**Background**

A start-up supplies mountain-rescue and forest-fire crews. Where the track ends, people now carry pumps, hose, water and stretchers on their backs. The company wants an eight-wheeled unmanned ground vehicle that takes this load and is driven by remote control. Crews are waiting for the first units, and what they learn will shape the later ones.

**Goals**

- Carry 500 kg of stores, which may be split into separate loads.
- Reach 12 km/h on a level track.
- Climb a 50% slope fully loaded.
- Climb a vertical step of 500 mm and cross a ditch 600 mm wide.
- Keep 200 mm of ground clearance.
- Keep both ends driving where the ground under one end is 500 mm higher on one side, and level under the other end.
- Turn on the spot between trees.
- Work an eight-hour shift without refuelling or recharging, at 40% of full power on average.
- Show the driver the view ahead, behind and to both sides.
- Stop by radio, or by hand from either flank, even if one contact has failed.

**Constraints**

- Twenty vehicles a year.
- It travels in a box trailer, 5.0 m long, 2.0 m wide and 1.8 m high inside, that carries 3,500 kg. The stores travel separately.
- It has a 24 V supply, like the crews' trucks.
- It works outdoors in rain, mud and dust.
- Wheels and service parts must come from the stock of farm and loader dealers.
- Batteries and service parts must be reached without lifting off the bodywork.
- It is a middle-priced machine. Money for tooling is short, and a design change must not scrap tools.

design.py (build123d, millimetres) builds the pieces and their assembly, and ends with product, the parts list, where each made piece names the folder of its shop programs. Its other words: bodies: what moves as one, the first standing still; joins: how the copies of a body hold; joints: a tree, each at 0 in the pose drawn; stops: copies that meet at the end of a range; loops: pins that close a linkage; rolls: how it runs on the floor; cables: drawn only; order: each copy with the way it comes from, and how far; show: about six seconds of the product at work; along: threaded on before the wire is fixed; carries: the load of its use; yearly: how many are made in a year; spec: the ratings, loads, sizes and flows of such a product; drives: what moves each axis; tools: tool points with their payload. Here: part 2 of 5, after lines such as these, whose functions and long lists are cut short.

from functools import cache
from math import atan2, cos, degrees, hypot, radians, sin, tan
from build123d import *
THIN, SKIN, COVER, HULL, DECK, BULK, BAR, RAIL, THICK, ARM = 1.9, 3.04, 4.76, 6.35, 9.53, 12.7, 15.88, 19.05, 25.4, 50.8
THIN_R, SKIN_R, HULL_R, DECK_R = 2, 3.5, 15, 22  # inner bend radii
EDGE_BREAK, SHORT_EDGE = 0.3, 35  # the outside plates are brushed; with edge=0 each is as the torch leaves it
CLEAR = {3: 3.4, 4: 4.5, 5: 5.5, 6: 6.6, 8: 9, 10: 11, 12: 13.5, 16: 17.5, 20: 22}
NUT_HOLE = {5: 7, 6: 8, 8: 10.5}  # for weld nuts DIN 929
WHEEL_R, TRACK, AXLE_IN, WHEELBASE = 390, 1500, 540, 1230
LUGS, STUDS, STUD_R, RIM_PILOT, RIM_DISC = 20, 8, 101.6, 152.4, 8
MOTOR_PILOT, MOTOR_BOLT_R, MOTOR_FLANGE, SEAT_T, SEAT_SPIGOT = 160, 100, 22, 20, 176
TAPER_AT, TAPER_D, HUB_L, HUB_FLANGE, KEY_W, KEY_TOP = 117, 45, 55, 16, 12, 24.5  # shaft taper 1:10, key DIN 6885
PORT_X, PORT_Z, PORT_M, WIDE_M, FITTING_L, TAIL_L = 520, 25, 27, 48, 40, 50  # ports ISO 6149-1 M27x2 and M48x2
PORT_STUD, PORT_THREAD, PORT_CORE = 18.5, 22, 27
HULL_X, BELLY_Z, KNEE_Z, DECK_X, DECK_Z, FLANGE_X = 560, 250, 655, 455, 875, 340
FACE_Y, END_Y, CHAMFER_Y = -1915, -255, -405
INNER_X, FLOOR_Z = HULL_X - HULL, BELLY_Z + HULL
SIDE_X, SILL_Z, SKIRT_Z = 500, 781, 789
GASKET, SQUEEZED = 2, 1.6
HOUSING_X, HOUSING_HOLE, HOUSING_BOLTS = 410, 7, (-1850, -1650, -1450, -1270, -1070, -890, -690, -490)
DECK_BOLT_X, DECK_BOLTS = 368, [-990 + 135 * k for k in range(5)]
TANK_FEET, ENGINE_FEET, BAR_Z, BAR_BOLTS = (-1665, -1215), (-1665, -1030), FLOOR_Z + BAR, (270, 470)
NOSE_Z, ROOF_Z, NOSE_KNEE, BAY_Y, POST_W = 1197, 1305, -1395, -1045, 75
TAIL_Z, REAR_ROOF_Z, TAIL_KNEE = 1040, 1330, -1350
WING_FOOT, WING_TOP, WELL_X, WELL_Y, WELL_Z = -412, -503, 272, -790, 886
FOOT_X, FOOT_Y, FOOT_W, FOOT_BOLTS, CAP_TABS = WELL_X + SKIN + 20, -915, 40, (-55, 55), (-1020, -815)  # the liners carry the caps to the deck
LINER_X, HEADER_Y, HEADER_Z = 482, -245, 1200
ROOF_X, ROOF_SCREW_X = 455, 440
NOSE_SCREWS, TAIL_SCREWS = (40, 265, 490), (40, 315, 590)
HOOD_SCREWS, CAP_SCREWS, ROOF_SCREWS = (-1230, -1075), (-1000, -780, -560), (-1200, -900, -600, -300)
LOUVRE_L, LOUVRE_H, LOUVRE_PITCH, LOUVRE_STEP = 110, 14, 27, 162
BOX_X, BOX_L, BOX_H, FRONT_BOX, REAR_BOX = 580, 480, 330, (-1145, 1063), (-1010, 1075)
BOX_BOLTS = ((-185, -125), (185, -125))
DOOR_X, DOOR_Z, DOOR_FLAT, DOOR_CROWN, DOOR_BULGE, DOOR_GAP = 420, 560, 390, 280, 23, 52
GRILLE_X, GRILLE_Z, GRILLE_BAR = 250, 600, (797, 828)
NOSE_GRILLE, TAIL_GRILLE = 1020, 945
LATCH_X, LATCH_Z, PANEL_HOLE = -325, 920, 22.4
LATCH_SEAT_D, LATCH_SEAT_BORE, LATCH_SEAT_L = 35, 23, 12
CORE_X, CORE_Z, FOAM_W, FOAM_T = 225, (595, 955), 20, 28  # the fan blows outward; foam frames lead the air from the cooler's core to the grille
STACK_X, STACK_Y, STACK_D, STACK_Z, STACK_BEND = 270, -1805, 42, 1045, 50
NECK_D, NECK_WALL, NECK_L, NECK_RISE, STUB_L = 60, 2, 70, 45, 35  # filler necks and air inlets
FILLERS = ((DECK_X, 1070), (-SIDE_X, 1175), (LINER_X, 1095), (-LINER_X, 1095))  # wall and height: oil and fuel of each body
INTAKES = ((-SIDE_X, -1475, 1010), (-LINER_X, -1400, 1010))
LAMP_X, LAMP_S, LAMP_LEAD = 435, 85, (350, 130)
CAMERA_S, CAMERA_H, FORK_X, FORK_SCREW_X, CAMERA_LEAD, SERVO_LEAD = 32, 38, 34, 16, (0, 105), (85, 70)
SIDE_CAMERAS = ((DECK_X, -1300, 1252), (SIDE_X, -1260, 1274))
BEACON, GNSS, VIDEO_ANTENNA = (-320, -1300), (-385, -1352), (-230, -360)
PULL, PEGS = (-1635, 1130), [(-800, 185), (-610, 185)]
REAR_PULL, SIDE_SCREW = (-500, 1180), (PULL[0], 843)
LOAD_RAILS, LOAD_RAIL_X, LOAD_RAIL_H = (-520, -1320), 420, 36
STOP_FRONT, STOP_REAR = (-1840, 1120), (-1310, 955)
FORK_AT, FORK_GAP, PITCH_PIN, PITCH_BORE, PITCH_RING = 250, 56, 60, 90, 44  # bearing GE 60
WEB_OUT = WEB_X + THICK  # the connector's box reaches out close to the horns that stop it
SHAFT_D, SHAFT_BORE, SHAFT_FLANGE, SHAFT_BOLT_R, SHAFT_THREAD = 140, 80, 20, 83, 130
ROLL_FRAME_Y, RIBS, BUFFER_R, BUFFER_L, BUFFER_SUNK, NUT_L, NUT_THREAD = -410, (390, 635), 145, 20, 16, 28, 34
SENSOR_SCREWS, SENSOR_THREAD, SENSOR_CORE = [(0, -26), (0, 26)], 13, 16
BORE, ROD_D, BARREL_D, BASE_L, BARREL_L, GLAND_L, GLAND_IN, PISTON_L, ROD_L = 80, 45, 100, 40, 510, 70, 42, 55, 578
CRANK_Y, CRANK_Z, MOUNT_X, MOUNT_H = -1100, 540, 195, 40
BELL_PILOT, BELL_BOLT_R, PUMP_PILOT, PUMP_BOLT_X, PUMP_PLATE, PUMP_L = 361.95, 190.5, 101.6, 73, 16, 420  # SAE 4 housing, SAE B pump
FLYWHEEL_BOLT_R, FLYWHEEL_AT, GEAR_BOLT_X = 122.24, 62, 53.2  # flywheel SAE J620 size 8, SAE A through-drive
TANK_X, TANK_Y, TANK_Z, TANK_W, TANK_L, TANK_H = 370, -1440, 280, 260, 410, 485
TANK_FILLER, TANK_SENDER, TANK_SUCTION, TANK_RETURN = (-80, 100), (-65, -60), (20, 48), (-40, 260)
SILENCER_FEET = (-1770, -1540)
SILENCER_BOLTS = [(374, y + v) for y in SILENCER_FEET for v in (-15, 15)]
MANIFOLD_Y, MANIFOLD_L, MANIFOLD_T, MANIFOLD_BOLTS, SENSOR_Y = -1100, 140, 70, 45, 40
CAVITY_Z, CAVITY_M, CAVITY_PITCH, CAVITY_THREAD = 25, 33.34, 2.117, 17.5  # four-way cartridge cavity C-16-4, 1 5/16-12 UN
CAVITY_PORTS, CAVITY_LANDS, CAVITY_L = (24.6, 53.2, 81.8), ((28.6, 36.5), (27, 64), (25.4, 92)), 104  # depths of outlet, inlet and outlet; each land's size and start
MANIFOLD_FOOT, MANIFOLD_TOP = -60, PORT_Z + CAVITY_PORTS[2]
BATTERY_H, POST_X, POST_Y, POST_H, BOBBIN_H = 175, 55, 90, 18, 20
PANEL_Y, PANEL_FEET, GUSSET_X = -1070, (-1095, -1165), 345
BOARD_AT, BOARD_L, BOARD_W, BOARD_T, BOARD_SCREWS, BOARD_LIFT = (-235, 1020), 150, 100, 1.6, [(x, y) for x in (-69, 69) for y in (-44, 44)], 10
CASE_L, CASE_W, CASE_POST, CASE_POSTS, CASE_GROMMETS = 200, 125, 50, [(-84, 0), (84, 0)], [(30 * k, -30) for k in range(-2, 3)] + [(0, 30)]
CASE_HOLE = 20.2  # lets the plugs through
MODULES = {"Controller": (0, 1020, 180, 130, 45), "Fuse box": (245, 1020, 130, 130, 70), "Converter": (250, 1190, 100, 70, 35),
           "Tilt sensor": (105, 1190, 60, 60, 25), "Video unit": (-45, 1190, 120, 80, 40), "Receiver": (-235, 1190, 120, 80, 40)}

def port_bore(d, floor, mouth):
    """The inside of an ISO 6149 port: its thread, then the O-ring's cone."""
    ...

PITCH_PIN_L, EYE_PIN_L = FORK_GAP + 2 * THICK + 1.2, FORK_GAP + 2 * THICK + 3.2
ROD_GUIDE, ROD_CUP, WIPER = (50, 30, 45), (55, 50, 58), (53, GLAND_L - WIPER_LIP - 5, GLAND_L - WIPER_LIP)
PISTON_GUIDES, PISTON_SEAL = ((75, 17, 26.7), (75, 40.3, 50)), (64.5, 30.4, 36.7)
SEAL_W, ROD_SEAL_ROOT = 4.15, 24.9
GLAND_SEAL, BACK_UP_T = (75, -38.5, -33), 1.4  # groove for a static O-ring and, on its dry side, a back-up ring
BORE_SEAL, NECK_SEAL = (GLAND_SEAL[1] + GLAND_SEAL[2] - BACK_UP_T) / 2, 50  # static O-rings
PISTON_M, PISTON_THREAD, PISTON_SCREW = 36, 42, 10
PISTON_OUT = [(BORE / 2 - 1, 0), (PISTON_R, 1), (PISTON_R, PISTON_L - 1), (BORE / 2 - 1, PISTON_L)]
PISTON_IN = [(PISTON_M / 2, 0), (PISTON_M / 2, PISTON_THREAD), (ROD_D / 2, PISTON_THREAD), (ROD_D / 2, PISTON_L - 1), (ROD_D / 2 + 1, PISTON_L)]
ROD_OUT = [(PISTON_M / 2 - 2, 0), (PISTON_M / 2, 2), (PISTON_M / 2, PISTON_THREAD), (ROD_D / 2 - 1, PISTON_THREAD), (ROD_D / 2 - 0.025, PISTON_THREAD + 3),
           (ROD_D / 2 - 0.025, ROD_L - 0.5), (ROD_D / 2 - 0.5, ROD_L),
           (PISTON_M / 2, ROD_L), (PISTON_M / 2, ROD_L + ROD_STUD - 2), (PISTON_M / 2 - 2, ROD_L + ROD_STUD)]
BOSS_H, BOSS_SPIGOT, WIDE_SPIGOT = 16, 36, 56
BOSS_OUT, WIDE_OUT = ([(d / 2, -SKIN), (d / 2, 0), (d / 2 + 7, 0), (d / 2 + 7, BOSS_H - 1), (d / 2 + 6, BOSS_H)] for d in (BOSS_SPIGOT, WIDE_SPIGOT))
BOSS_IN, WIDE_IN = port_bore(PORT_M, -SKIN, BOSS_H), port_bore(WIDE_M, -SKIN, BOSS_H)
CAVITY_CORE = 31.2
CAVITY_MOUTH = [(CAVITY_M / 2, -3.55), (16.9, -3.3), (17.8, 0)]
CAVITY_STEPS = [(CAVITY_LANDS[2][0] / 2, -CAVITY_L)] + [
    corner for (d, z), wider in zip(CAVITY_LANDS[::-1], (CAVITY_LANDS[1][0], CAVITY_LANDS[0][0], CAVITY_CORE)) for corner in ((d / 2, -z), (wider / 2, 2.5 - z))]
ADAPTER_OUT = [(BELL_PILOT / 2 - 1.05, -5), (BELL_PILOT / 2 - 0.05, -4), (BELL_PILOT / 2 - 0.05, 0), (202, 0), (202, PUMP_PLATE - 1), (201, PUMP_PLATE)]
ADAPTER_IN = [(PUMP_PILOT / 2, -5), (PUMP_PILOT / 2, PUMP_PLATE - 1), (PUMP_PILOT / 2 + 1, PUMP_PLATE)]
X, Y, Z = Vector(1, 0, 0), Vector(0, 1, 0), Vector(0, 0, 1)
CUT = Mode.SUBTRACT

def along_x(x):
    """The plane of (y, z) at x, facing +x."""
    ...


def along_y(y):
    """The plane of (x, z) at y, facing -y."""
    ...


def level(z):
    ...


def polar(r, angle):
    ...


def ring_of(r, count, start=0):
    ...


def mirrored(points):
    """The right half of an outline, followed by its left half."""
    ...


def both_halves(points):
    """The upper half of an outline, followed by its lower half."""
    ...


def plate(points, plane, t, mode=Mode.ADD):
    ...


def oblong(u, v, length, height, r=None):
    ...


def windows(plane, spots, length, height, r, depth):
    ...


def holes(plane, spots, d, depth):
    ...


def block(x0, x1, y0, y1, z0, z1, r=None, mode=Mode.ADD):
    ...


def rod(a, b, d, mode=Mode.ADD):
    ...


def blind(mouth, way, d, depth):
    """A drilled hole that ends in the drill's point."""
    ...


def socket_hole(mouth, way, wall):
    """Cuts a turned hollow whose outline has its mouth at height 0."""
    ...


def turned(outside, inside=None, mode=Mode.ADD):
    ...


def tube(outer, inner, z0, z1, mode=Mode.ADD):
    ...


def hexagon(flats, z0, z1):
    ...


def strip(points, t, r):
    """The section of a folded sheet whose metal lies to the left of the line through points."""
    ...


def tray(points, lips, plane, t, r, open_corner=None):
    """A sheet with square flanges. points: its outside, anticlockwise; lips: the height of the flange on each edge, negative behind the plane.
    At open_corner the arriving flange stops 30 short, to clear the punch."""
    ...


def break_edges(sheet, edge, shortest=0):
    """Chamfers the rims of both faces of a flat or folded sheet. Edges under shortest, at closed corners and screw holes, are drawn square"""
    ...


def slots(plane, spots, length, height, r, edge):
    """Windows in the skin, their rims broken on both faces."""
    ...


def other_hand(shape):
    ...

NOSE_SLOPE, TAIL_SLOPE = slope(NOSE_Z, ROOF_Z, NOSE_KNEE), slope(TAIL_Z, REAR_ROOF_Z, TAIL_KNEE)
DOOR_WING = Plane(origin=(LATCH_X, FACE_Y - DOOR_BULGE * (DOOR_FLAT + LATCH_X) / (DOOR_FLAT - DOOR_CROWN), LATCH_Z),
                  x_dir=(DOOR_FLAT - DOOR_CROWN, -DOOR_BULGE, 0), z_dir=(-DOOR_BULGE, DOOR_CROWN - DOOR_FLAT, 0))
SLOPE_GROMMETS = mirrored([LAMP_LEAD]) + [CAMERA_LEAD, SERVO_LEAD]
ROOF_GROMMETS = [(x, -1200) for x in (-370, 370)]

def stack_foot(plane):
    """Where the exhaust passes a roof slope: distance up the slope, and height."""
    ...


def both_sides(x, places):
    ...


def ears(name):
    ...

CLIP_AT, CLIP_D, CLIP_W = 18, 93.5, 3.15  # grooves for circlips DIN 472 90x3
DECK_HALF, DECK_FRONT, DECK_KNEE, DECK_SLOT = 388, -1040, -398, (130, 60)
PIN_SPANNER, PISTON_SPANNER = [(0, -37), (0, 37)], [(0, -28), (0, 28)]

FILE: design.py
def make_piston():
    with BuildPart() as piston:
        turned(PISTON_OUT, PISTON_IN)
        for groove in (*PISTON_GUIDES, PISTON_SEAL):
            tube(BORE, *groove, CUT)
        tube(2 * ROD_SEAL_ROOT, ROD_D - 1, NECK_SEAL - SEAL_W / 2, NECK_SEAL + SEAL_W / 2, CUT)
        rod((0, 0, PISTON_SCREW), (BORE / 2, 0, PISTON_SCREW), 8, CUT)
        for u, v in PISTON_SPANNER:
            blind((u, v, 0), Z, 6.5, 7)
    return piston.part


def make_piston_rod():
    with BuildPart() as piston_rod:
        turned(ROD_OUT)
        tube(PISTON_M, PISTON_M - 3, PISTON_THREAD - 4, PISTON_THREAD, CUT)
        tube(PISTON_M, PISTON_M - 3, ROD_L, ROD_L + 4, CUT)
    return piston_rod.part


# ---------------------------------------------------------------- power pack, tanks and electrics

def make_pump_plate():
    with BuildPart() as adapter:
        turned(ADAPTER_OUT, ADAPTER_IN)
        holes(Plane.XY, ring_of(BELL_BOLT_R, 12, 15), CLEAR[10], PUMP_PLATE)
        holes(level(-5), both_sides(PUMP_BOLT_X, [0]), 12, PUMP_PLATE + 5)
    return adapter.part


TANK_IN, TANK_HALF = TANK_L / 2 - SKIN, TANK_W / 2


def make_tank_bottom():
    with BuildPart() as shell:
        plate(strip([(SKIN - TANK_HALF, 0), (TANK_HALF, 0), (TANK_HALF, TANK_H)], SKIN, SKIN_R), along_y(TANK_IN), 2 * TANK_IN)
        holes(Plane.XY, [(0, 0)], BOSS_SPIGOT + 0.3, SKIN)
    return shell.part


def make_tank_top():
    with BuildPart() as shell:
        plate(strip([(TANK_HALF - SKIN, TANK_H), (-TANK_HALF, TANK_H), (-TANK_HALF, 0)], SKIN, SKIN_R), along_y(TANK_IN), 2 * TANK_IN)
        holes(level(TANK_H - SKIN), [TANK_FILLER], NECK_D - 2 * NECK_WALL, SKIN)
        holes(level(TANK_H - SKIN), [TANK_SENDER], WIDE_SPIGOT + 0.3, SKIN)
    return shell.part


def make_tank_end():
    face, foot = along_y(-TANK_IN), BAR_Z - TANK_Z
    with BuildPart() as end:
        tray([(-TANK_HALF, foot), (TANK_HALF, foot), (TANK_HALF, TANK_H, 3), (-TANK_HALF, TANK_H, 3)], {0: 42}, face, SKIN, SKIN_R)
        holes(level(foot), [(x - TANK_X, TANK_FEET[0] - TANK_Y) for x in BAR_BOLTS], CLEAR[10], SKIN)
    return end.part


def make_outlet_end():
    with BuildPart() as end:
        add(make_tank_end())
        holes(along_y(-TANK_IN), [TANK_SUCTION], WIDE_SPIGOT + 0.3, SKIN)
        holes(along_y(-TANK_IN), [TANK_RETURN], BOSS_SPIGOT + 0.3, SKIN)
    return end.part


def make_tank_baffle():
    half = TANK_HALF - SKIN
    with BuildPart() as baffle:
        plate(mirrored([(15, SKIN + 20), (30, SKIN), (half - 40, SKIN), (half, SKIN + 40), (half, TANK_H - 90)]), along_y(0), SKIN)
        holes(along_y(0), [(0, 130), (0, 280)], 70, SKIN)
    return baffle.part


def make_port_boss():
    with BuildPart() as boss:
        turned(BOSS_OUT, BOSS_IN)
    return boss.part


def make_wide_boss():
    with BuildPart() as boss:
        turned(WIDE_OUT, WIDE_IN)
    return boss.part


def make_hose_stub():
    with BuildPart() as stub:
        tube(NECK_D, NECK_D - 2 * NECK_WALL, 0, STUB_L)
    return stub.part


MANIFOLD_LINE, MANIFOLD_SCREWS = INNER_X - BULK - PORT_X, both_sides(MANIFOLD_BOLTS, [-50])
HIGH_OUTLET, INLET, LOW_OUTLET = (MANIFOLD_TOP - depth for depth in CAVITY_PORTS)
# Each port's mouth and way in, and the size and length of its gallery: the divided line, then the common one
MANIFOLD_PORTS = [((0, INLET, MANIFOLD_T), -Z, 16, MANIFOLD_T - CAVITY_Z),
                  *[((side * MANIFOLD_L / 2, y, MANIFOLD_LINE), -X * side, 14, MANIFOLD_L / 2) for side, y in ((1, LOW_OUTLET), (-1, HIGH_OUTLET))],
                  ((0, -PORT_Z, MANIFOLD_T), -Z, 16, MANIFOLD_T - MANIFOLD_LINE + 4),
                  *[((side * MANIFOLD_L / 2, -PORT_Z, MANIFOLD_LINE), -X * side, 14, MANIFOLD_L / 2) for side in (1, -1)]]
SENSOR_PORTS = [((side * SENSOR_Y, MANIFOLD_TOP, MANIFOLD_LINE), MANIFOLD_TOP - y) for side, y in ((1, LOW_OUTLET), (-1, HIGH_OUTLET))]


def make_manifold_pad():
    with BuildPart() as pad:
        block(-70, 70, -75, 10, 0, BULK, 8)
        holes(Plane.XY, MANIFOLD_SCREWS, 10, BULK)
    return pad.part


def make_manifold():
    """x along the hull, y up, z from the wall inward. The divider's inlet and its two outlets lie on three steps of the cavity, with a sealed land
    below each, so each motor gets half of the oil whichever way it flows. The other line is common to both."""
    top = (0, MANIFOLD_TOP, CAVITY_Z)
    with BuildPart() as manifold:
        block(-MANIFOLD_L / 2, MANIFOLD_L / 2, MANIFOLD_FOOT, MANIFOLD_TOP, 0, MANIFOLD_T)
        socket_hole(top, -Y, CAVITY_STEPS + [(CAVITY_CORE / 2, -CAVITY_THREAD), (CAVITY_M / 2, -CAVITY_THREAD)] + CAVITY_MOUTH)
        blind(top, -Y, 24, CAVITY_L + 1)
        for mouth, way, d, length in MANIFOLD_PORTS:
            socket_hole(mouth, way, port_bore(PORT_M, -PORT_THREAD, 0))
            blind(mouth, way, PORT_M - 2, PORT_CORE)
            blind(mouth, way, d, length)
        for mouth, depth in SENSOR_PORTS:
            rod(mouth, Vector(mouth) - Y * 10, 10, CUT)
            blind(mouth, -Y, 9, depth)
        holes(Plane.XY, MANIFOLD_SCREWS, CLEAR[10], MANIFOLD_T)
    return manifold.part


BATTERY_RODS, BATTERY_Z = both_sides(104, [0]), BELLY_Z - SQUEEZED + BAR


def make_battery_bar():
    with BuildPart() as bar:
        block(-120, 120, -60, 60, 0, BAR, 8)
        holes(Plane.XY, BATTERY_RODS, 10, BAR)
    return bar.part


def make_battery_tray():
    with BuildPart() as pan:
        tray(oblong(0, 0, 188.5, 255.5), dict.fromkeys(range(4), 25), Plane.XY, SKIN, SKIN_R)
    return pan.part


def make_battery_clamp():
    with BuildPart() as clamp:
        block(-120, 120, -20, 20, 0, DECK, 8)
        holes(Plane.XY, BATTERY_RODS, CLEAR[10], DECK)
    return clamp.part


PANEL_Z = DECK_Z + BOBBIN_H


def make_control_panel():
    face = along_y(PANEL_Y)
    with BuildPart() as panel:
        tray([(-DECK_HALF, PANEL_Z), (DECK_HALF, PANEL_Z), (DECK_HALF, 1260, 20), (-DECK_HALF, 1260, 20)], {0: 115}, face, SKIN, SKIN_R)
        holes(level(PANEL_Z), both_sides(DECK_BOLT_X, PANEL_FEET), CLEAR[8], SKIN)
        holes(face, [spot for name in MODULES for spot in ears(name)], NUT_HOLE[5], SKIN)
        holes(face, [(BOARD_AT[0] + u, BOARD_AT[1] + v) for u, v in BOARD_SCREWS], 4.2, SKIN)
        holes(face, [(BOARD_AT[0] + u, BOARD_AT[1] + v) for u, v in CASE_POSTS], 7.1, SKIN)
    return panel.part


def make_panel_gusset():
    with BuildPart() as gusset:
        plate([(0, 8), (0, 250), (-10, 250), (-105, 10), (-105, 0), (-8, 0)], along_x(-SKIN / 2), SKIN)
    return gusset.part


def make_io_board():
    with BuildPart() as board:
        block(-BOARD_L / 2, BOARD_L / 2, -BOARD_W / 2, BOARD_W / 2, 0, BOARD_T)
        holes(Plane.XY, BOARD_SCREWS, 3.2, BOARD_T)
    return board.part


def make_cover_gasket():
    with BuildPart() as frame:
        plate(oblong(0, 0, CASE_L + 6, CASE_W + 6, 5), Plane.XY, GASKET)
        windows(Plane.XY, [(0, 0)], CASE_L - 16, CASE_W - 16, 3, GASKET)
    return frame.part


def make_board_cover():
    """Its corners are closed with seam sealer before painting."""
    face = level(CASE_POST - SKIN)
    with BuildPart() as cover:
        tray(oblong(0, 0, CASE_L, CASE_W), dict.fromkeys(range(4), SQUEEZED - CASE_POST), face, SKIN, SKIN_R + 1)
        holes(face, CASE_POSTS, CLEAR[4], SKIN)
        holes(face, CASE_GROMMETS, CASE_HOLE, SKIN)
    return cover.part


# ---------------------------------------------------------------- housings

def louvres(plane, y, z, rows, edge, blank=()):
    spots = [(y + side * LOUVRE_STEP / 2, z + k * LOUVRE_PITCH) for side in (-1, 1) for k in range(rows) if (side, k) not in blank]
    slots(plane, spots, LOUVRE_L, LOUVRE_H, 4, edge)


def filler_spot(n):
    """Where a filler's axis meets the inside of its wall, and the side that it is on."""
    x, z = FILLERS[n]
    side = 1 if x > 0 else -1
    return Vector(x - side * SKIN, TANK_Y + side * TANK_FILLER[1], z), side


def filler_opening(n):
    p, side = filler_spot(n)
    windows(along_x(p.X - SKIN * (side < 0)), [(p.Y, p.Z + SKIN / 2)], NECK_D - 8, NECK_D + 18, NECK_D / 2 - 4, SKIN)


def intake_opening(k):
    holes(along_x(INTAKES[k][0]), [INTAKES[k][1:]], NECK_D - 2 * NECK_WALL, SKIN)


def box_opening(plane, centre, short=0):
    windows(plane, [(centre[0] + short / 2, centre[1] + 20)], BOX_L - 80 - short, BOX_H - 110, 30, SKIN)
    holes(plane, [(centre[0] + u, centre[1] + v) for u, v in BOX_BOLTS], NUT_HOLE[8], SKIN)


def roof_seat(plane, screws):
    """Holes for the roof's weld nuts, and a notch for the lamp's nut."""
    holes(plane.offset(-SKIN), [(ROOF_SCREW_X, s) for s in screws], NUT_HOLE[6], SKIN)
    windows(plane.offset(-SKIN), [(LAMP_X - 10, LAMP_S)], 50, 30, 10, SKIN)


def camera_screws(k):
    return [(SIDE_CAMERAS[k][1] + u, SIDE_CAMERAS[k][2]) for u in (-18, 18)]


def nose_side(edge, blank=()):
    wall = along_x(SIDE_X - SKIN)
    with BuildPart() as side:
        tray([(FACE_Y, SKIRT_Z), (NOSE_KNEE, SKIRT_Z), (NOSE_KNEE, ROOF_Z), (FACE_Y, NOSE_Z)], {2: -POST_W, 3: -POST_W}, wall, SKIN, SKIN_R)
        break_edges(side, edge, POST_W)
        louvres(wall, PULL[0], 888, 9, edge, blank)
        holes(wall, [SIDE_SCREW], CLEAR[8], SKIN)
        roof_seat(NOSE_SLOPE, NOSE_SCREWS)
    return side.part


def make_nose_side_left(edge=EDGE_BREAK):
    return nose_side(edge)


def make_nose_side_right(edge=EDGE_BREAK):
    with BuildPart() as side:
        other_hand(nose_side(edge, blank=[(1, k) for k in range(3, 7)]))
        filler_opening(1)
        intake_opening(0)
        holes(along_x(-SIDE_X), [STOP_FRONT], PANEL_HOLE, SKIN)  # stop button
    return side.part


@cache
def wing_wall():
    wall = along_x(DECK_X - SKIN)
    with BuildPart() as wing:
        tray([(NOSE_KNEE - 5, DECK_Z), (WING_FOOT, DECK_Z), (WING_TOP, ROOF_Z), (NOSE_KNEE + 15, ROOF_Z), (NOSE_KNEE - 5, ROOF_Z - 20)],
             {0: -63, 1: -30, 2: -30, 4: SIDE_X - DECK_X}, wall, SKIN, SKIN_R, open_corner=1)
        box_opening(wall, FRONT_BOX, short=50)
        holes(wall, camera_screws(0), NUT_HOLE[6], SKIN)
        holes(level(DECK_Z), [(HOUSING_X, y) for y in HOUSING_BOLTS[3:]], HOUSING_HOLE, SKIN)
        holes(level(ROOF_Z - SKIN), [(ROOF_SCREW_X, y) for y in HOOD_SCREWS + CAP_SCREWS], NUT_HOLE[6], SKIN)
    return wing.part


def make_wing_left(edge=EDGE_BREAK):
    with BuildPart() as wing:
        add(wing_wall())
        filler_opening(0)  # under the side box
        break_edges(wing, edge, POST_W)
    return wing.part


def make_wing_right(edge=EDGE_BREAK):
    with BuildPart() as wing:
        other_hand(wing_wall())
        break_edges(wing, edge, POST_W)
    return wing.part


WING_POST, LEDGE_Y, LEDGE_Z = 135, (-620, -425), 888


def make_wing_post(edge=EDGE_BREAK):
    rake = lambda z: WING_FOOT - 8 + (WING_TOP - WING_FOOT) * (z - DECK_Z) / (ROOF_Z - DECK_Z)
    low, high = LEDGE_Z + DECK, ROOF_Z - 8
    with BuildPart() as post:
        plate([(rake(low) - WING_POST, low), (rake(low), low), (rake(high), high, 15), (rake(high) - WING_POST, high, 3)], along_x(-SKIN / 2), SKIN)
        break_edges(post, edge)
    return post.part


def make_wing_ledge():
    with BuildPart() as ledge:
        block(-8, 8, *LEDGE_Y, 0, DECK, 3)
    return ledge.part


WELL_LINE = [(DECK_X - 2 * SKIN, WING_TOP - 20), (DECK_X - 2 * SKIN, WING_TOP - 60), (WELL_X, WELL_Y), (WELL_X, BAY_Y)]


def make_wing_liner(edge=EDGE_BREAK):
    half, a, b = (ROOF_Z - WELL_Z) / 2, Vector(WELL_LINE[1]), Vector(WELL_LINE[2])
    with BuildPart() as liner:
        plate(strip(WELL_LINE, SKIN, SKIN_R), level(-half), 2 * half)
        for z in (-half, half - 10):  # notches for the wing's flanges
            plate(oblong(-10, 0, 120, 120), Plane(origin=a + Z * z, x_dir=b - a, z_dir=Z), 10, CUT)
        break_edges(liner, edge)
    return liner.part


def make_liner_foot():
    with BuildPart() as foot:
        plate(oblong(0, 0, FOOT_W, 180, 3), Plane.XY, HULL)
        holes(Plane.XY, [(0, v) for v in FOOT_BOLTS], CLEAR[8], HULL)
    return foot.part


def make_cap_tab():
    with BuildPart() as tab:
        plate(oblong(0, 0, FOOT_W, FOOT_W, 3), Plane.XY, HULL)
        holes(Plane.XY, [(0, 0)], 6, HULL)
    return tab.part


def make_wing_cap(edge=EDGE_BREAK):
    with BuildPart() as cap:
        plate([(ROOF_X, BAY_Y + 4), (ROOF_X, WING_TOP, 5), (ROOF_X - 35, WING_TOP, 5), (ROOF_X - 35, WING_TOP - 90, 20),
               (WELL_X - 3, WELL_Y, 20), (WELL_X - 3, BAY_Y + 4)], level(-SKIN / 2), SKIN)
        holes(level(-SKIN / 2), [(ROOF_SCREW_X, y) for y in CAP_SCREWS] + [(FOOT_X, y) for y in CAP_TABS], CLEAR[6], SKIN)
        break_edges(cap, edge)
    return cap.part


def make_bay_wall(edge=EDGE_BREAK):
    with BuildPart() as wall:
        plate(strip([(BAY_Y, WELL_Z), (BAY_Y, ROOF_Z), (BAY_Y - 45, ROOF_Z)], SKIN, SKIN_R), along_x(-WELL_X - 25), 2 * WELL_X + 50)
        holes(level(ROOF_Z - SKIN), both_sides(150, HOOD_SCREWS[1:]), NUT_HOLE[6], SKIN)
        break_edges(wall, edge)
    return wall.part


def housing_rail(wall, bolts, leg, t, r):
    middle = (bolts[0] + bolts[-1]) / 2
    half = bolts[-1] - middle + 25
    with BuildPart() as rail:
        tray([(HOUSING_X - 18, -half), (wall, -half), (wall, half), (HOUSING_X - 18, half)], {1: leg}, level(DECK_Z), t, r)
        holes(level(DECK_Z), [(HOUSING_X, y - middle) for y in bolts], HOUSING_HOLE, t)
    return rail.part


NOSE_RAIL_Y = HOUSING_BOLTS[1]
REAR_RAIL_Y = (HOUSING_BOLTS[0] + HOUSING_BOLTS[-1]) / 2


def make_nose_rail():
    with BuildPart() as rail:
        add(housing_rail(SIDE_X - SKIN, HOUSING_BOLTS[:3], -50, SKIN, SKIN_R))
        holes(along_x(SIDE_X - 2 * SKIN), both_sides(SIDE_SCREW[0] - NOSE_RAIL_Y, SIDE_SCREW[1:]), CLEAR[8], SKIN)
    return rail.part


def make_rear_rail():
    return housing_rail(LINER_X - SKIN, HOUSING_BOLTS, 50, HULL, HULL_R)


def hinge_post(plane, rail):
    under = plane.offset(-SKIN)
    top = lambda y: (y, under.origin.Z + (y - under.origin.Y) * under.y_dir.Z / under.y_dir.Y)
    y0, y1, foot = FACE_Y + SKIN, FACE_Y + 58, DECK_Z + rail
    with BuildPart() as post:
        plate([(y0, foot), (y1, foot), top(y1), top(y0)], along_x(SIDE_X - POST_W), HULL)
    return post.part


def make_nose_hinge_post():
    return hinge_post(NOSE_SLOPE, SKIN)


def make_tail_hinge_post():
    return hinge_post(TAIL_SLOPE, HULL)


def make_roof_bow():
    with BuildPart() as bow:
        plate(mirrored([(DOOR_X, 0), (DOOR_X, -20, 5), (300, -40, 100)]), along_y(HULL / 2), HULL)
    return bow.part


def make_load_rail(edge=EDGE_BREAK):  # stops the roof's load
    face = along_y(HULL / 2)
    with BuildPart() as rail:
        plate(mirrored([(LOAD_RAIL_X, 0), (LOAD_RAIL_X, LOAD_RAIL_H, 12)]), face, HULL)
        windows(face, [(x, 15) for x in (-370, -185, 0, 185, 370)], 50, 14, 7, HULL)
        break_edges(rail, edge)
    return rail.part


def make_side_post(edge=EDGE_BREAK):
    with BuildPart() as post:
        block(-20, 20, 0, 395, 0, HULL, 3)
        break_edges(post, edge)
    return post.part


def make_drip_rail(edge=EDGE_BREAK):
    with BuildPart() as rail:
        plate(strip([(0, 18), (0, 0), (16, 0)], THIN, THIN_R), along_y(210), 420)
        break_edges(rail, edge)
    return rail.part


def make_pull():
    with BuildPart() as pull:
        plate([(-57, 0), (-49, 0), (-49, 14, 6), (49, 14, 6), (49, 0), (57, 0), (57, 22, 12), (-57, 22, 12)], level(-HULL / 2), HULL)
    return pull.part


def roof(plane, high, knee, end, screws, flat_screws):
    low, (s, _) = plane.origin.Z, stack_foot(plane)
    lip_y = FACE_Y + SKIN
    lean = plane.y_dir.Z / plane.y_dir.Y
    with BuildPart() as cover:
        plate(strip([(lip_y, low - DOOR_GAP + 7), (lip_y, low + SKIN * lean), (knee, high), (end, high)], SKIN, SKIN_R), along_x(-ROOF_X), 2 * ROOF_X)
        for side in (1, -1):  # the lip hangs between the posts
            plate(oblong(side * (DOOR_X + 33), -30, 60, 84), plane.offset(-80), 100, CUT)
        holes(plane, both_sides(ROOF_SCREW_X, screws), CLEAR[6], SKIN)
        holes(plane, both_sides(LAMP_X, [LAMP_S]), CLEAR[8], SKIN)
        holes(plane, both_sides(FORK_SCREW_X, [CAMERA_S]), CLEAR[5], SKIN)
        holes(plane, SLOPE_GROMMETS, 12.2, SKIN)
        windows(plane, [(STACK_X, s + SKIN * lean / 2)], STACK_D - 5, (STACK_D - 4) / plane.y_dir.Y, (STACK_D - 5) / 2, SKIN)
        holes(level(high), flat_screws, CLEAR[6], SKIN)
        holes(level(high), ROOF_GROMMETS, 12.2, SKIN)
    return cover.part


HOOD_FLAT = both_sides(ROOF_SCREW_X, HOOD_SCREWS) + both_sides(150, HOOD_SCREWS[1:])
ROOF_FLAT = both_sides(ROOF_SCREW_X, ROOF_SCREWS) + both_sides(150, ROOF_SCREWS[-1:])


def make_hood(edge=EDGE_BREAK):
    with BuildPart() as hood:
        add(roof(NOSE_SLOPE, ROOF_Z, NOSE_KNEE, BAY_Y, NOSE_SCREWS, HOOD_FLAT))
        holes(level(ROOF_Z), [BEACON, GNSS], 12.5, SKIN)
        break_edges(hood, edge)
    return hood.part


def make_rear_roof(edge=EDGE_BREAK):
    with BuildPart() as top:
        add(roof(TAIL_SLOPE, REAR_ROOF_Z, TAIL_KNEE, END_Y - 15, TAIL_SCREWS, ROOF_FLAT))
        holes(level(REAR_ROOF_Z), [VIDEO_ANTENNA], 12.5, SKIN)
        break_edges(top, edge)
    return top.part

@cache
def make_rear_side_right(edge=EDGE_BREAK):
    wall = along_x(SIDE_X - SKIN)
    with BuildPart() as side:
        tray([(FACE_Y, SKIRT_Z), (END_Y, SKIRT_Z), (END_Y, REAR_ROOF_Z), (TAIL_KNEE, REAR_ROOF_Z), (FACE_Y, TAIL_Z)],
             dict.fromkeys((1, 2, 3, 4), -POST_W), wall, SKIN, SKIN_R)
        plate([(-720, SKIRT_Z), (-300, SKIRT_Z), (-300, 1265, 8), (-720, 1265, 8)], wall, SKIN, CUT)
        plate([(-1780, SKIRT_Z), (-765, SKIRT_Z), (-765, 1250, 4), (-1400, 1250, 8), (-1780, 1055, 8)], wall, SKIN, CUT)
        holes(wall, camera_screws(1), NUT_HOLE[6], SKIN)
        roof_seat(TAIL_SLOPE, TAIL_SCREWS)
        holes(level(REAR_ROOF_Z - SKIN), [(ROOF_SCREW_X, y) for y in ROOF_SCREWS], NUT_HOLE[6], SKIN)
        break_edges(side, edge, SHORT_EDGE)
    return side.part


def make_rear_side_left(edge=EDGE_BREAK):
    with BuildPart() as side:
        other_hand(make_rear_side_right(edge))
    return side.part


@cache
def rear_liner(edge):
    wall = along_x(LINER_X - SKIN)
    with BuildPart() as liner:
        tray([(-1885, 828), (-290, 828), (-290, 1295), (-1360, 1295), (-1885, 1025)], dict.fromkeys((1, 2, 3, 4), SIDE_X - LINER_X), wall, SKIN, SKIN_R)
        break_edges(liner, edge, SHORT_EDGE)
        louvres(wall, REAR_PULL[0], 935, 9, edge)
        holes(wall, [STOP_REAR], PANEL_HOLE, SKIN)  # stop button
        box_opening(wall, REAR_BOX)
    return liner.part


def make_rear_liner_right(edge=EDGE_BREAK):
    with BuildPart() as liner:
        add(rear_liner(edge))
        filler_opening(2)
    return liner.part


def make_rear_liner_left(edge=EDGE_BREAK):
    with BuildPart() as liner:
        other_hand(rear_liner(edge))
        filler_opening(3)
        intake_opening(1)
    return liner.part


def make_rear_wall(edge=EDGE_BREAK):
    with BuildPart() as wall:
        plate(oblong(0, (SILL_Z + REAR_ROOF_Z) / 2 - 5, 920, REAR_ROOF_Z - SILL_Z - 14, 5), along_y(END_Y - SKIN), SKIN)
        break_edges(wall, edge)
    return wall.part


def make_rear_header(edge=EDGE_BREAK):
    half = SIDE_X - POST_W
    with BuildPart() as header:
        plate(strip([(HEADER_Y, HEADER_Z), (HEADER_Y, REAR_ROOF_Z), (HEADER_Y - 80, REAR_ROOF_Z)], HULL, HULL_R), along_x(-half), 2 * half)
        holes(level(REAR_ROOF_Z - HULL), both_sides(150, ROOF_SCREWS[-1:]), 6, HULL)
        break_edges(header, edge, SHORT_EDGE)
    return header.part


def side_box(depth, edge):
    face = level(depth - THIN)
    with BuildPart() as hood:
        tray(oblong(0, 0, BOX_L, BOX_H), dict.fromkeys(range(4), -depth), face, THIN, THIN_R)
        holes(face, BOX_BOLTS, CLEAR[8], THIN)
        windows(along_y(THIN - BOX_H / 2), [(70 * k, depth / 2) for k in range(-2, 3)], 55, depth - 40, 8, THIN)  # air inlet underneath
        break_edges(hood, edge, SHORT_EDGE)
    return hood.part


def make_front_box(edge=EDGE_BREAK):
    return side_box(BOX_X - DECK_X, edge)


def make_rear_box(edge=EDGE_BREAK):
    return side_box(BOX_X - LINER_X, edge)


def make_front_box_spacer():
    with BuildPart() as spacer:
        tube(16, 10, 0, BOX_X - DECK_X - THIN)
    return spacer.part


def make_rear_box_spacer():
    with BuildPart() as spacer:
        tube(16, 10, 0, BOX_X - LINER_X - THIN)
    return spacer.part


CROWN_Y = FACE_Y - DOOR_BULGE
DOOR_LINE = mirrored([(-DOOR_X, FACE_Y), (-DOOR_FLAT, FACE_Y), (-DOOR_CROWN, CROWN_Y)])


def end_door(top, grille, edge):
    with BuildPart() as door:
        plate(strip(DOOR_LINE, SKIN, SKIN_R), level(DOOR_Z), top - DOOR_GAP - DOOR_Z)
        for z0, z1 in ((GRILLE_Z, GRILLE_BAR[0]), (GRILLE_BAR[1], grille)):
            windows(along_y(CROWN_Y + SKIN), [(0, (z0 + z1) / 2)], 2 * GRILLE_X, z1 - z0, 18, SKIN)
        windows(DOOR_WING.offset(-SKIN), [(-0.3, 0)], LATCH_SEAT_D + 1.5, LATCH_SEAT_D + 0.1, LATCH_SEAT_D / 2 + 0.05, SKIN)
        break_edges(door, edge)
    return door.part


def make_nose_door(edge=EDGE_BREAK):
    return end_door(NOSE_Z, NOSE_GRILLE, edge)


def make_tail_door(edge=EDGE_BREAK):
    return end_door(TAIL_Z, TAIL_GRILLE, edge)


def make_latch_seat():  # holds the latch square to the end plate
    with BuildPart() as seat:
        tube(LATCH_SEAT_D, LATCH_SEAT_BORE, -LATCH_SEAT_L, 0)
    return seat.part


def make_door_cap(edge=EDGE_BREAK):
    with BuildPart() as cap:
        plate(mirrored([(DOOR_FLAT - 10, FACE_Y + SKIN), (DOOR_FLAT - 10, FACE_Y - 2), (DOOR_CROWN, CROWN_Y)]), Plane.XY, SKIN)
        break_edges(cap, edge)
    return cap.part


def grille(top, edge):
    face, height = along_y(CROWN_Y + 2 * SKIN), top - GRILLE_Z
    with BuildPart() as mesh:
        plate(oblong(0, GRILLE_Z + height / 2, 2 * (GRILLE_X + FOAM_W + 2), height + 2 * (FOAM_W + 2), 5), face, SKIN)
        break_edges(mesh, edge)
        slots(face, [(100 * k, z) for k in range(-2, 3) for z in range(GRILLE_Z + 7, top - 5, 14)], 94, 10, None, edge)
    return mesh.part


def make_nose_grille(edge=EDGE_BREAK):
    return grille(NOSE_GRILLE, edge)


def make_tail_grille(edge=EDGE_BREAK):
    return grille(TAIL_GRILLE, edge)


STACK_RISE, TIP_L, STACK_WALL = 70, 52, 1.5


def mitre(z, angle):
    return Plane(origin=(0, 0, z), x_dir=X, z_dir=(0, -sin(radians(angle)), cos(radians(angle))))


def pipe(start, end, d=STACK_D, wall=STACK_WALL):
    """A length of tube between two cuts, each given as (height, bevel)."""
    with BuildPart() as length:
        tube(d, d - 2 * wall, start[0] - d, end[0] + d)
        split(bisect_by=mitre(*start), keep=Keep.TOP)
        split(bisect_by=mitre(*end), keep=Keep.BOTTOM)
    return length.part


def stack_cuts(plane):
    """The stack stands on the roof and its inlet hangs under it; heights are from the roof's underside."""
    angle = degrees(atan2(plane.y_dir.Z, plane.y_dir.Y))
    return ((SKIN / plane.y_dir.Y, angle), (STACK_RISE, STACK_BEND / 2)), ((round(STACK_Z - stack_foot(plane)[1]), 0), (0, angle))


(NOSE_STACK, NOSE_INLET), (TAIL_STACK, TAIL_INLET), STACK_TIP = stack_cuts(NOSE_SLOPE), stack_cuts(TAIL_SLOPE), ((0, -STACK_BEND / 2), (TIP_L, 0))


def make_nose_stack():
    return pipe(*NOSE_STACK)


def make_nose_inlet():
    return pipe(*NOSE_INLET)


def make_tail_stack():
    return pipe(*TAIL_STACK)


def make_tail_inlet():
    return pipe(*TAIL_INLET)


def make_stack_tip():
    return pipe(*STACK_TIP)


FILLER_INLET = ((-NECK_L, 0), (0, NECK_RISE))


def make_filler_inlet():
    return pipe(*FILLER_INLET, NECK_D, NECK_WALL)


def make_camera_fork():  # tilt drive
    with BuildPart() as fork:
        plate(strip([(-FORK_X, CAMERA_H + 12), (-FORK_X, 0), (FORK_X, 0), (FORK_X, CAMERA_H + 12)], SKIN, SKIN_R), along_y(24), 48)
        holes(Plane.XY, both_sides(FORK_SCREW_X, [0]), CLEAR[5], SKIN)
        holes(along_x(-FORK_X), [(0, CAMERA_H)], 5.3, SKIN)
        holes(along_x(FORK_X - SKIN), [(0, CAMERA_H)], 7.5, SKIN)
        holes(along_x(FORK_X - SKIN), both_sides(18, [CAMERA_H]), 3, SKIN)
    return fork.part


SHELF_Z, SHELF_X, SHELF_SCREWS = 24, 46, [(-16, 0), (16, 0)]


def make_camera_shelf():
    with BuildPart() as shelf:
        plate(strip([(76, SHELF_Z), (0, SHELF_Z), (0, -12)], SKIN, SKIN_R), along_y(30), 60)
        holes(Plane.YZ, both_sides(18, [0]), CLEAR[6], SKIN)
        holes(level(SHELF_Z - SKIN), [(SHELF_X + v, u) for u, v in SHELF_SCREWS], CLEAR[5], SKIN)  # the camera looks outward
    return shelf.part


# ---------------------------------------------------------------- bought: wheels and drives

RIM_SEAT, RIM_EDGE, RIM_HALF = 209.5, 222.5, 105
WHEEL_FACE = HULL_X + SEAT_T + TAPER_AT + HUB_L - TRACK / 2


def make_tyre():
    outside = [(RIM_SEAT, RIM_HALF), (RIM_EDGE + 1, RIM_HALF), (RIM_EDGE + 3, 119), (240, 122), (270, 131), (296, 131), (338, 113), (358, 84), (371, 40)]
    inside = [(RIM_SEAT, 85), (285, 119), (326, 100), (356, 40)]
    with BuildPart() as lug:
        plate([(296, 124), (312, 128), (346, 117), (364, 98), (381, 60), (WHEEL_R - 0.5, 20), (WHEEL_R - 0.5, -20),
               (360, -20), (359, 44), (328, 105)], along_y(100), 200)
        plate([(-80, 140), (-78, 92), (-22, 36), (-16, -8), (16, -8), (20, 56), (-16, 100), (-16, 140)], along_x(290), 110, Mode.INTERSECT)
    with BuildPart() as tyre:
        turned(both_halves(outside), both_halves(inside))
        add([half.rotate(Axis.Z, (k + turn) * 360 / LUGS) for k in range(LUGS) for turn, half in ((0, lug.part), (0.5, lug.part.mirror(Plane.XY)))])
    return tyre.part


VALVE_SPOT = (191, 62)


def make_rim():
    outside = [(RIM_EDGE, 117), (RIM_EDGE, RIM_HALF), (RIM_SEAT, RIM_HALF), (RIM_SEAT, 80), (VALVE_SPOT[0] + 5, 74), (VALVE_SPOT[0] + 5, 48), (180, 36)]
    inside = [(RIM_EDGE - 6, 117), (RIM_SEAT - 5, 108), (RIM_SEAT - 5, 84), (VALVE_SPOT[0], 78), (VALVE_SPOT[0], 51), (175, 39)]
    with BuildPart() as rim:
        turned(both_halves(outside), both_halves(inside))
        turned([(176, WHEEL_FACE), (176, WHEEL_FACE + RIM_DISC)], [(RIM_PILOT / 2, WHEEL_FACE), (RIM_PILOT / 2, WHEEL_FACE + RIM_DISC)])
        holes(level(WHEEL_FACE), ring_of(STUD_R, STUDS), 15.5, RIM_DISC)
        rod((VALVE_SPOT[0] - 2, 0, VALVE_SPOT[1]), (VALVE_SPOT[0] + 6, 0, VALVE_SPOT[1]), 11.5, CUT)
    return rim.part


def make_tyre_sensor():
    r, z = VALVE_SPOT
    with BuildPart() as sensor:
        rod((r + 5, 0, z), (r - 14, 0, z), 11.5)
        rod((r - 16, 0, z - 8), (r - 16, 0, z + 14), 12)
        rod((r - 16, 0, z + 14), (r - 16, 0, z + 38), 30)
    return sensor.part


PORT_FLAT, MOTOR_PORT = 62, PORT_X - HULL_X - SEAT_T


def make_wheel_motor():
    with BuildPart() as motor:
        turned([(66, -205), (72, -199), (72, -150), (78, -148), (78, -28), (MOTOR_PILOT / 2 - 0.03, -26), (MOTOR_PILOT / 2 - 0.03, 0),
                (62, 0), (62, 90), (48, 104), (48, 112)])
        block(-86, 86, -86, 86, 0, MOTOR_FLANGE, 16)
        block(PORT_FLAT, 90, -60, 60, -100, -30, mode=CUT)
        holes(Plane.XY, ring_of(MOTOR_BOLT_R, 4, 45), CLEAR[12], MOTOR_FLANGE)
        rod((0, 0, 0), (0, 0, 112), TAPER_D + 0.1, CUT)
        for y in (-PORT_Z, PORT_Z):
            rod((PORT_FLAT, y, MOTOR_PORT), (PORT_FLAT - 19, y, MOTOR_PORT), PORT_M, CUT)
        tube(70, TAPER_D, 20, 40, CUT)
    return motor.part


KEY_AT = (TAPER_AT + 4, TAPER_AT + 49)


def make_motor_shaft():
    end = TAPER_AT + HUB_L - 2
    with BuildPart() as shaft:
        turned([(TAPER_D / 2, 1), (TAPER_D / 2, 20.05), (34.9, 20.05), (34.9, 39.95), (TAPER_D / 2, 39.95), (TAPER_D / 2, TAPER_AT),
                (TAPER_D / 2 - (end - TAPER_AT) / 20, end), (15, end), (15, end + 30)])
        block(KEY_TOP - 8, 30, -KEY_W / 2, KEY_W / 2, *KEY_AT, mode=CUT)
    return shaft.part


def make_hub_key():
    with BuildPart() as key:
        block(KEY_TOP - 8, KEY_TOP, -KEY_W / 2, KEY_W / 2, *KEY_AT)
    return key.part


def make_castle_nut():
    with BuildPart() as nut:
        tube(62, 30, 0, 4)
        hexagon(46, 4, 18)
        tube(42, 30, 18, 25)
        rod((0, 0, 0), (0, 0, 25), 30, CUT)
        for u, v in ring_of(25, 3):
            rod((u, v, 24), (-u, -v, 24), 7, CUT)
    return nut.part


def make_wheel_stud():
    with BuildPart() as stud:
        turned([(7, -42), (7, -HUB_FLANGE + 1), (7.25, -HUB_FLANGE + 2), (7.25, 0), (11, 0), (11, 5)])
    return stud.part


def make_wheel_nut():
    with BuildPart() as nut:
        add(make_nut(14, 19, 15))
        turned([(13.5, 0), (13.5, 3), (9.5, 5)], [(7, 0), (7, 5)])
    return nut.part


def spherical_ring(bore, outside, ball, width, outer):
    with BuildPart() as ring:
        if outer:
            tube(outside, bore, -width / 2, width / 2)
            Sphere(ball / 2 + 0.02, mode=CUT)
        else:
            Sphere(ball / 2 - 0.02)
            tube(outside, bore, -width / 2, width / 2, Mode.INTERSECT)
    return ring.part


def make_circlip():
    with BuildPart() as clip:
        tube(CLIP_D, 82, 0, 3)
        block(0, 50, -9, 9, 0, 3, mode=CUT)
    return clip.part


def ring(outer, inner, height):
    with BuildPart() as part:
        tube(outer, inner, 0, height)
    return part.part


def split_ring(outer, inner, height):
    with BuildPart() as part:
        tube(outer, inner, 0, height)
        block(0, outer, -1.5, 1.5, 0, height, mode=CUT)
    return part.part


def make_back_up_ring():
    """It fills the groove from root to bore, and opens at a scarf of 30 degrees to pass the gland's nose."""
    with BuildPart() as back_up:
        tube(BORE, GLAND_SEAL[0], 0, BACK_UP_T)
        plate(oblong(0, 0, 20, 20), Plane(origin=(BORE / 2, 0, BACK_UP_T / 2), x_dir=X, z_dir=(0, *polar(1, 60))), 0.2, CUT)
    return back_up.part


def make_rod_cup():
    """Its lips face the oil."""
    inner, outer, height = ROD_D / 2, ROD_CUP[0] / 2, ROD_CUP[2] - ROD_CUP[1]
    with BuildPart() as cup:
        turned([(inner + 2.5, 4), (outer - 1, 0.7), (outer + 0.35, 0.7), (outer, 4), (outer, height)], [(inner + 1, 0.7), (inner - 0.35, 0.7), (inner, 4), (inner, height)])
    return cup.part


def make_wiper():
    inner, outer, height = ROD_D / 2, WIPER[0] / 2, WIPER[2] - WIPER[1]
    with BuildPart() as wiper:
        turned([(outer, 0), (outer, height), (inner + 2.5, height), (inner + 0.5, height + 4)], [(inner + 0.4, 0), (inner + 0.4, height), (inner - 0.4, height + 4)])
    return wiper.part


def o_ring(bore, cord):
    with BuildPart() as seal:
        Torus((bore + cord) / 2, cord / 2)
    return seal.part


def make_lock_nut():
    with BuildPart() as nut:
        turned([(82, 0), (87.5, 4), (87.5, NUT_L)], [(SHAFT_THREAD / 2, 0), (SHAFT_THREAD / 2, NUT_L)])
        windows(Plane.XY, ring_of(88, 4), 12, 12, None, NUT_L)
    return nut.part


def studded(d, height, thread, down, up=0, tapped=0):
    """A round body with a stud below it, and a stud or a tapped hole on top."""
    with BuildPart() as part:
        rod((0, 0, 0), (0, 0, height), d)
        rod((0, 0, -down), (0, 0, height + up), thread)
        if tapped:
            rod((0, 0, height - tapped), (0, 0, height), thread, CUT)
    return part.part


def fitting(thread, length, flats, nose, height, bore=0):
    """A hexagon on a threaded stem, with a round nose."""
    with BuildPart() as part:
        rod((0, 0, -length), (0, 0, 0), thread)
        hexagon(flats, 0, flats / 3)
        rod((0, 0, 0), (0, 0, height), nose)
        if bore:
            rod((0, 0, -length), (0, 0, height), bore, CUT)
    return part.part


def screw_plug(thread, length, head, height, key):
    with BuildPart() as plug:
        turned([(thread / 2, -length), (thread / 2, 0), (head / 2, 0), (head / 2, height)])
        plate(ring_of(key / 2 / cos(radians(30)), 6), level(height - 10), 10, CUT)
    return plug.part


def make_flow_divider():
    """A land lies below each row of holes. The lands' O-rings and the spool in its bore are not drawn"""
    with BuildPart() as cartridge:
        add(fitting(CAVITY_M, 14, 38, 30, 18))
        rod((0, 0, 0), (0, 0, 2 - CAVITY_L), 22)
        for d, start in CAVITY_LANDS:
            rod((0, 0, -start - 1), (0, 0, -start - 8), d - 0.06)
        rod((0, 0, 8 - CAVITY_PORTS[0]), (0, 0, -8 - CAVITY_PORTS[2]), 17, CUT)
        for depth, way in zip(CAVITY_PORTS, (X, Y, X)):
            rod(way * -12 - Z * depth, way * 12 - Z * depth, 14, CUT)
    return cartridge.part


def make_filler_neck():
    return pipe((SKIN / cos(radians(NECK_RISE)), NECK_RISE), (NECK_L, 0), NECK_D, 3.5)


def make_filler_cap():
    with BuildPart() as cap:
        turned([(35, -14), (35, 16, 4), (10, 16)])
        holes(level(-14), [(0, 0)], NECK_D, 14)
        holes(level(-14), ring_of(39, 12), 12, 30)
    return cap.part


SENDER_H, SENDER_TAILS = 22, ((-12, 0), (12, 0))


def make_level_sender():
    with BuildPart() as sender:
        add(fitting(WIDE_M, 16, 55, 44, SENDER_H))
        rod((0, 10, 0), (0, 10, 5 - TANK_H), 16)
    return sender.part


def make_fuel_sender():
    with BuildPart() as sender:
        add(make_level_sender())
        for u, v in SENDER_TAILS:
            rod((u, v, SENDER_H + 15), (u, v, -TANK_H), 10)
            rod((u, v, SENDER_H + 15), (u, v, -TANK_H), 8, CUT)
    return sender.part


def make_intake_cap():
    with BuildPart() as cap:
        tube(NECK_D + 6, NECK_D, STUB_L - 20, STUB_L + 30)
        for u, v in ring_of(40, 3):
            rod((u, v, STUB_L + 15), (-u, -v, STUB_L + 15), 26, CUT)
        turned([(46, STUB_L + 12), (46, STUB_L + 33), (0, STUB_L + 33)], [(44, STUB_L + 12), (44, STUB_L + 30), (0, STUB_L + 30)])
    return cap.part


def make_angle_sensor():
    with BuildPart() as sensor:
        block(-18, 18, -34, 34, 0, 5, 10)
        rod((0, 0, 0), (0, 0, SENSOR_L), 34)
        holes(Plane.XY, SENSOR_SCREWS, CLEAR[5], 5)
    return sensor.part


FORK_OUT = FORK_AT + FORK_GAP / 2 + THICK
SENSOR_L = FORK_OUT - PITCH_PIN_L - WEB_OUT - 2

# ---------------------------------------------------------------- bought: power pack, about the middle of the flywheel housing's face

FOOT_Z = BAR_Z + MOUNT_H - CRANK_Z
EXHAUST, LAGGING = (185, -370, 290), 10
CLEANER = (0, -300, 375)
TURBO_SCREWS = [(EXHAUST[1], EXHAUST[2] + v) for v in (-38, 38)]


def make_engine():
    with BuildPart() as engine:
        rod((0, 0, 0), (0, -90, 0), 404)  # flywheel housing
        block(-120, 120, -570, -70, -110, 230, 20)
        block(-105, 105, -540, -110, -215, -110, 30)  # sump
        rod((0, TANK_Y - CRANK_Y, -215), (0, TANK_Y - CRANK_Y, -225), 22)  # its drain plug
        block(-105, 105, -560, -90, 230, 320, 15)  # head
        block(-75, 75, -540, -115, 320, CLEANER[2], 25)  # rocker cover
        block(-100, 100, -592, -570, -80, 200, 8)  # gear case
        for x, z, d in ((0, 0, 140), (0, 160, 110), (130, 200, 70)):
            rod((x, -560, z), (x, -615, z), d)  # pulleys
        rod((130, -440, 200), (130, -585, 200), 110)  # alternator
        rod((135, -70, 20), (135, -300, 20), 95)  # starter
        rod((140, -80, 85), (140, -200, 85), 50)
        rod((120, LAGGING - 120, 275), (120, -420 - LAGGING, 275), 56 + 2 * LAGGING)  # exhaust manifold and turbocharger, in their jackets
        rod((100, EXHAUST[1], EXHAUST[2]), (EXHAUST[0] - 10, EXHAUST[1], EXHAUST[2]), 90 + 2 * LAGGING)
        block(EXHAUST[0] - 14, EXHAUST[0], EXHAUST[1] - 32, EXHAUST[1] + 32, EXHAUST[2] - 50, EXHAUST[2] + 50)
        block(-180, -100, -480, -265, 250, 310, 20)  # inlet manifold
        block(-195, -110, -255, -80, 150, 190, 8)  # oil and fuel filters stand upright, in reach of the side box's opening
        for y in (-122, -212):
            rod((-155, y, 190), (-155, y, 300), 76)
        rod((0, -555, 300), (0, -555, 445), 50)  # thermostat housing and water inlet
        rod((0, -555, 420), (0, -600, 420), 32)
        rod((-100, -560, -10), (-150, -560, -10), 46)
        rod((-150, -535, -10), (-150, -600, -10), 50)
        outer, inner = (y - CRANK_Y for y in ENGINE_FEET)
        for side in (1, -1):  # the inner feet reach from the flywheel housing under the pump's weight
            plate([(side * 150, FOOT_Z), (side * 168, FOOT_Z), (side * 168, -130), (side * 110, -50), (side * 95, -50), (side * 95, -105)], along_y(outer + 28), 56)
            plate([(-85, -105), (-85, -170), (-20, FOOT_Z), (inner + 20, FOOT_Z), (inner + 20, FOOT_Z + 25), (-25, -150), (-25, -105)], along_x(side * 159 - 9), 18)
            for y in (outer, inner):
                block(side * 150, side * 230, y - 35, y + 35, FOOT_Z, FOOT_Z + 12, 15)
                holes(level(FOOT_Z), [(side * MOUNT_X, y)], CLEAR[12], 12)
        rod((0, 0, 0), (0, -14, 0), BELL_PILOT, CUT)
        rod((0, 0, 0), (0, -FLYWHEEL_AT, 0), 263.6, CUT)
        holes(along_y(-FLYWHEEL_AT), ring_of(FLYWHEEL_BOLT_R, 6), 10, 20)
        holes(Plane.XZ, ring_of(BELL_BOLT_R, 12, 15), 10, 22)
        holes(along_x(EXHAUST[0] - 13), TURBO_SCREWS, 8, 13)
        holes(level(CLEANER[2] - 16), [(0, CLEANER[1] + v) for v in (-95, 95)], 8, 16)
    return engine.part


def make_coupling():
    with BuildPart() as coupling:
        turned([(131.75, 0), (131.75, 12), (40, 12), (40, FLYWHEEL_AT + 2)], [(12.7, 0), (12.7, FLYWHEEL_AT + 2)])
        holes(Plane.XY, ring_of(FLYWHEEL_BOLT_R, 6), CLEAR[10], 12)
    return coupling.part


PUMP_PORTS, PUMP_PORT_X, PUMP_PORT_Z = (100, 300), 125, (-55, 55)
SUCTION_AT, SUCTION_Z, SUCTION_TEE = 134, TANK_Z + TANK_SUCTION[1], 60


def make_tandem_pump():
    """Along z from its flange; y is down."""
    with BuildPart() as pump:
        plate([(100, 0, 22), (0, 74, 62), (-100, 0, 22), (0, -74, 62)], Plane.XY, 16)
        turned([(12.7, -46), (12.7, -9.5), (PUMP_PILOT / 2 - 0.03, -9.5), (PUMP_PILOT / 2 - 0.03, 0)])
        block(-56, 56, -60, 60, 16, PUMP_L, 20)
        for z, side in zip(PUMP_PORTS, (1, -1)):
            for y in PUMP_PORT_Z:
                block(-92, 92, y * 0.45, y * 1.8, z - 70, z + 90, 18)
                rod((0, y, z), (side * PUMP_PORT_X, y, z), 32)
            block(-50, 50, -120, -95, z - 30, z + 60, 6)  # proportional control
        block(-68, 68, -55, 55, PUMP_L - 20, PUMP_L, 10)
        tee = Vector(0, CRANK_Z - SUCTION_Z, SUCTION_AT)  # the charge pump's inlet; its branch feeds the gear pump, or is capped
        rod((0, 0, SUCTION_AT), tee + Y * 26, 50)
        rod(tee, tee + X * SUCTION_TEE, 45)
        rod(tee, tee + Z * SUCTION_TEE, 36)
        holes(Plane.XY, both_sides(PUMP_BOLT_X, [0]), CLEAR[12], 16)
        holes(level(PUMP_L - 18), both_sides(GEAR_BOLT_X, [0]), 10, 18)
        holes(level(PUMP_L - 7), [(0, 0)], 82.55, 7)  # SAE A through-drive
        holes(level(PUMP_L - 34), [(0, 0)], 15.9, 34)
    return pump.part


def make_gear_pump():
    with BuildPart() as pump:
        block(-66, 66, -46, 46, 0, 12, 20)
        block(-40, 40, -52, 52, 12, 110, 20)
        rod((0, 0, -6), (0, 0, 0), 82.5)
        rod((0, 0, -32), (0, 0, 0), 15.9)
        holes(Plane.XY, both_sides(GEAR_BOLT_X, [0]), CLEAR[10], 12)
    return pump.part


def make_pump_cover():
    with BuildPart() as cover:
        block(-66, 66, -46, 46, 0, 12, 20)
        rod((0, 0, -6), (0, 0, 0), 82.5)
        holes(Plane.XY, both_sides(GEAR_BOLT_X, [0]), CLEAR[10], 12)
    return cover.part


SILENCER_X, SILENCER_Z, SILENCER_Y = 305, 960, (-1835, -1420)
TURBO = Vector(EXHAUST) + Vector(0, CRANK_Y, CRANK_Z)
FLEX_END, FLEX_LAP = Vector(235, -1690, TURBO.Z), 20


def make_flex_pipe():
    """Its bellows lets the engine rock against the silencer, which stands on the hull."""
    elbow = Vector(FLEX_END.X, TURBO.Y, TURBO.Z)
    with BuildPart() as flex:
        block(TURBO.X, TURBO.X + 10, TURBO.Y - 30, TURBO.Y + 30, TURBO.Z - 50, TURBO.Z + 50)
        rod(TURBO, elbow, 42)
        rod(elbow + Y * 24, FLEX_END, 45)
        for k in range(12):
            rod(elbow - Y * (40 + 12 * k), elbow - Y * (47 + 12 * k), 54)
        rod(FLEX_END + Y * 3, FLEX_END + Y * 17, 52)  # band clamp
        rod(TURBO, elbow, 36, CUT)
        rod(elbow + Y * 22, FLEX_END, 42, CUT)
        holes(along_x(TURBO.X), [(y + CRANK_Y, z + CRANK_Z) for y, z in TURBO_SCREWS], CLEAR[8], 10)
    return flex.part


def make_silencer():
    """A short bellows lines the outlet up with the roof's pipe, which slides 35 over it."""
    ends, knee, outlet = [Vector(SILENCER_X, y, SILENCER_Z) for y in SILENCER_Y], FLEX_END - Y * 26, Vector(STACK_X, STACK_Y, 0)
    spigot, chamber = STACK_D - 2 * STACK_WALL - 0.2, Vector(SILENCER_X, knee.Y, SILENCER_Z)
    with BuildPart() as silencer:
        rod(*ends, 110)
        rod(FLEX_END + Y * FLEX_LAP, knee - Y * 23, 42)
        rod(knee, chamber, 40)
        rod(outlet + Z * SILENCER_Z, outlet + Z * (STACK_Z + 30), spigot)
        add(Solid.make_cone(spigot / 2, spigot / 2 - 2, 5, Plane(origin=outlet + Z * (STACK_Z + 30))))
        for z in range(STACK_Z - 27, STACK_Z - 5, 6):
            rod(outlet + Z * z, outlet + Z * (z + 3), 46)
        for y in SILENCER_FEET:
            block(FLANGE_X, 388, y - 26, y + 26, DECK_Z, DECK_Z + 5)
            block(FLANGE_X, FLANGE_X + 6, y - 26, y + 26, DECK_Z, SILENCER_Z - 30)
        holes(level(DECK_Z), SILENCER_BOLTS, HOUSING_HOLE, 5)
        rod(ends[0] + Y * 5, ends[1] - Y * 5, 100, CUT)
        rod(FLEX_END + Y * FLEX_LAP, knee - Y * 21, 39, CUT)
        rod(knee, chamber, 37, CUT)
        rod(outlet + Z * (SILENCER_Z + 5), outlet + Z * (STACK_Z + 35), 34, CUT)
    return silencer.part
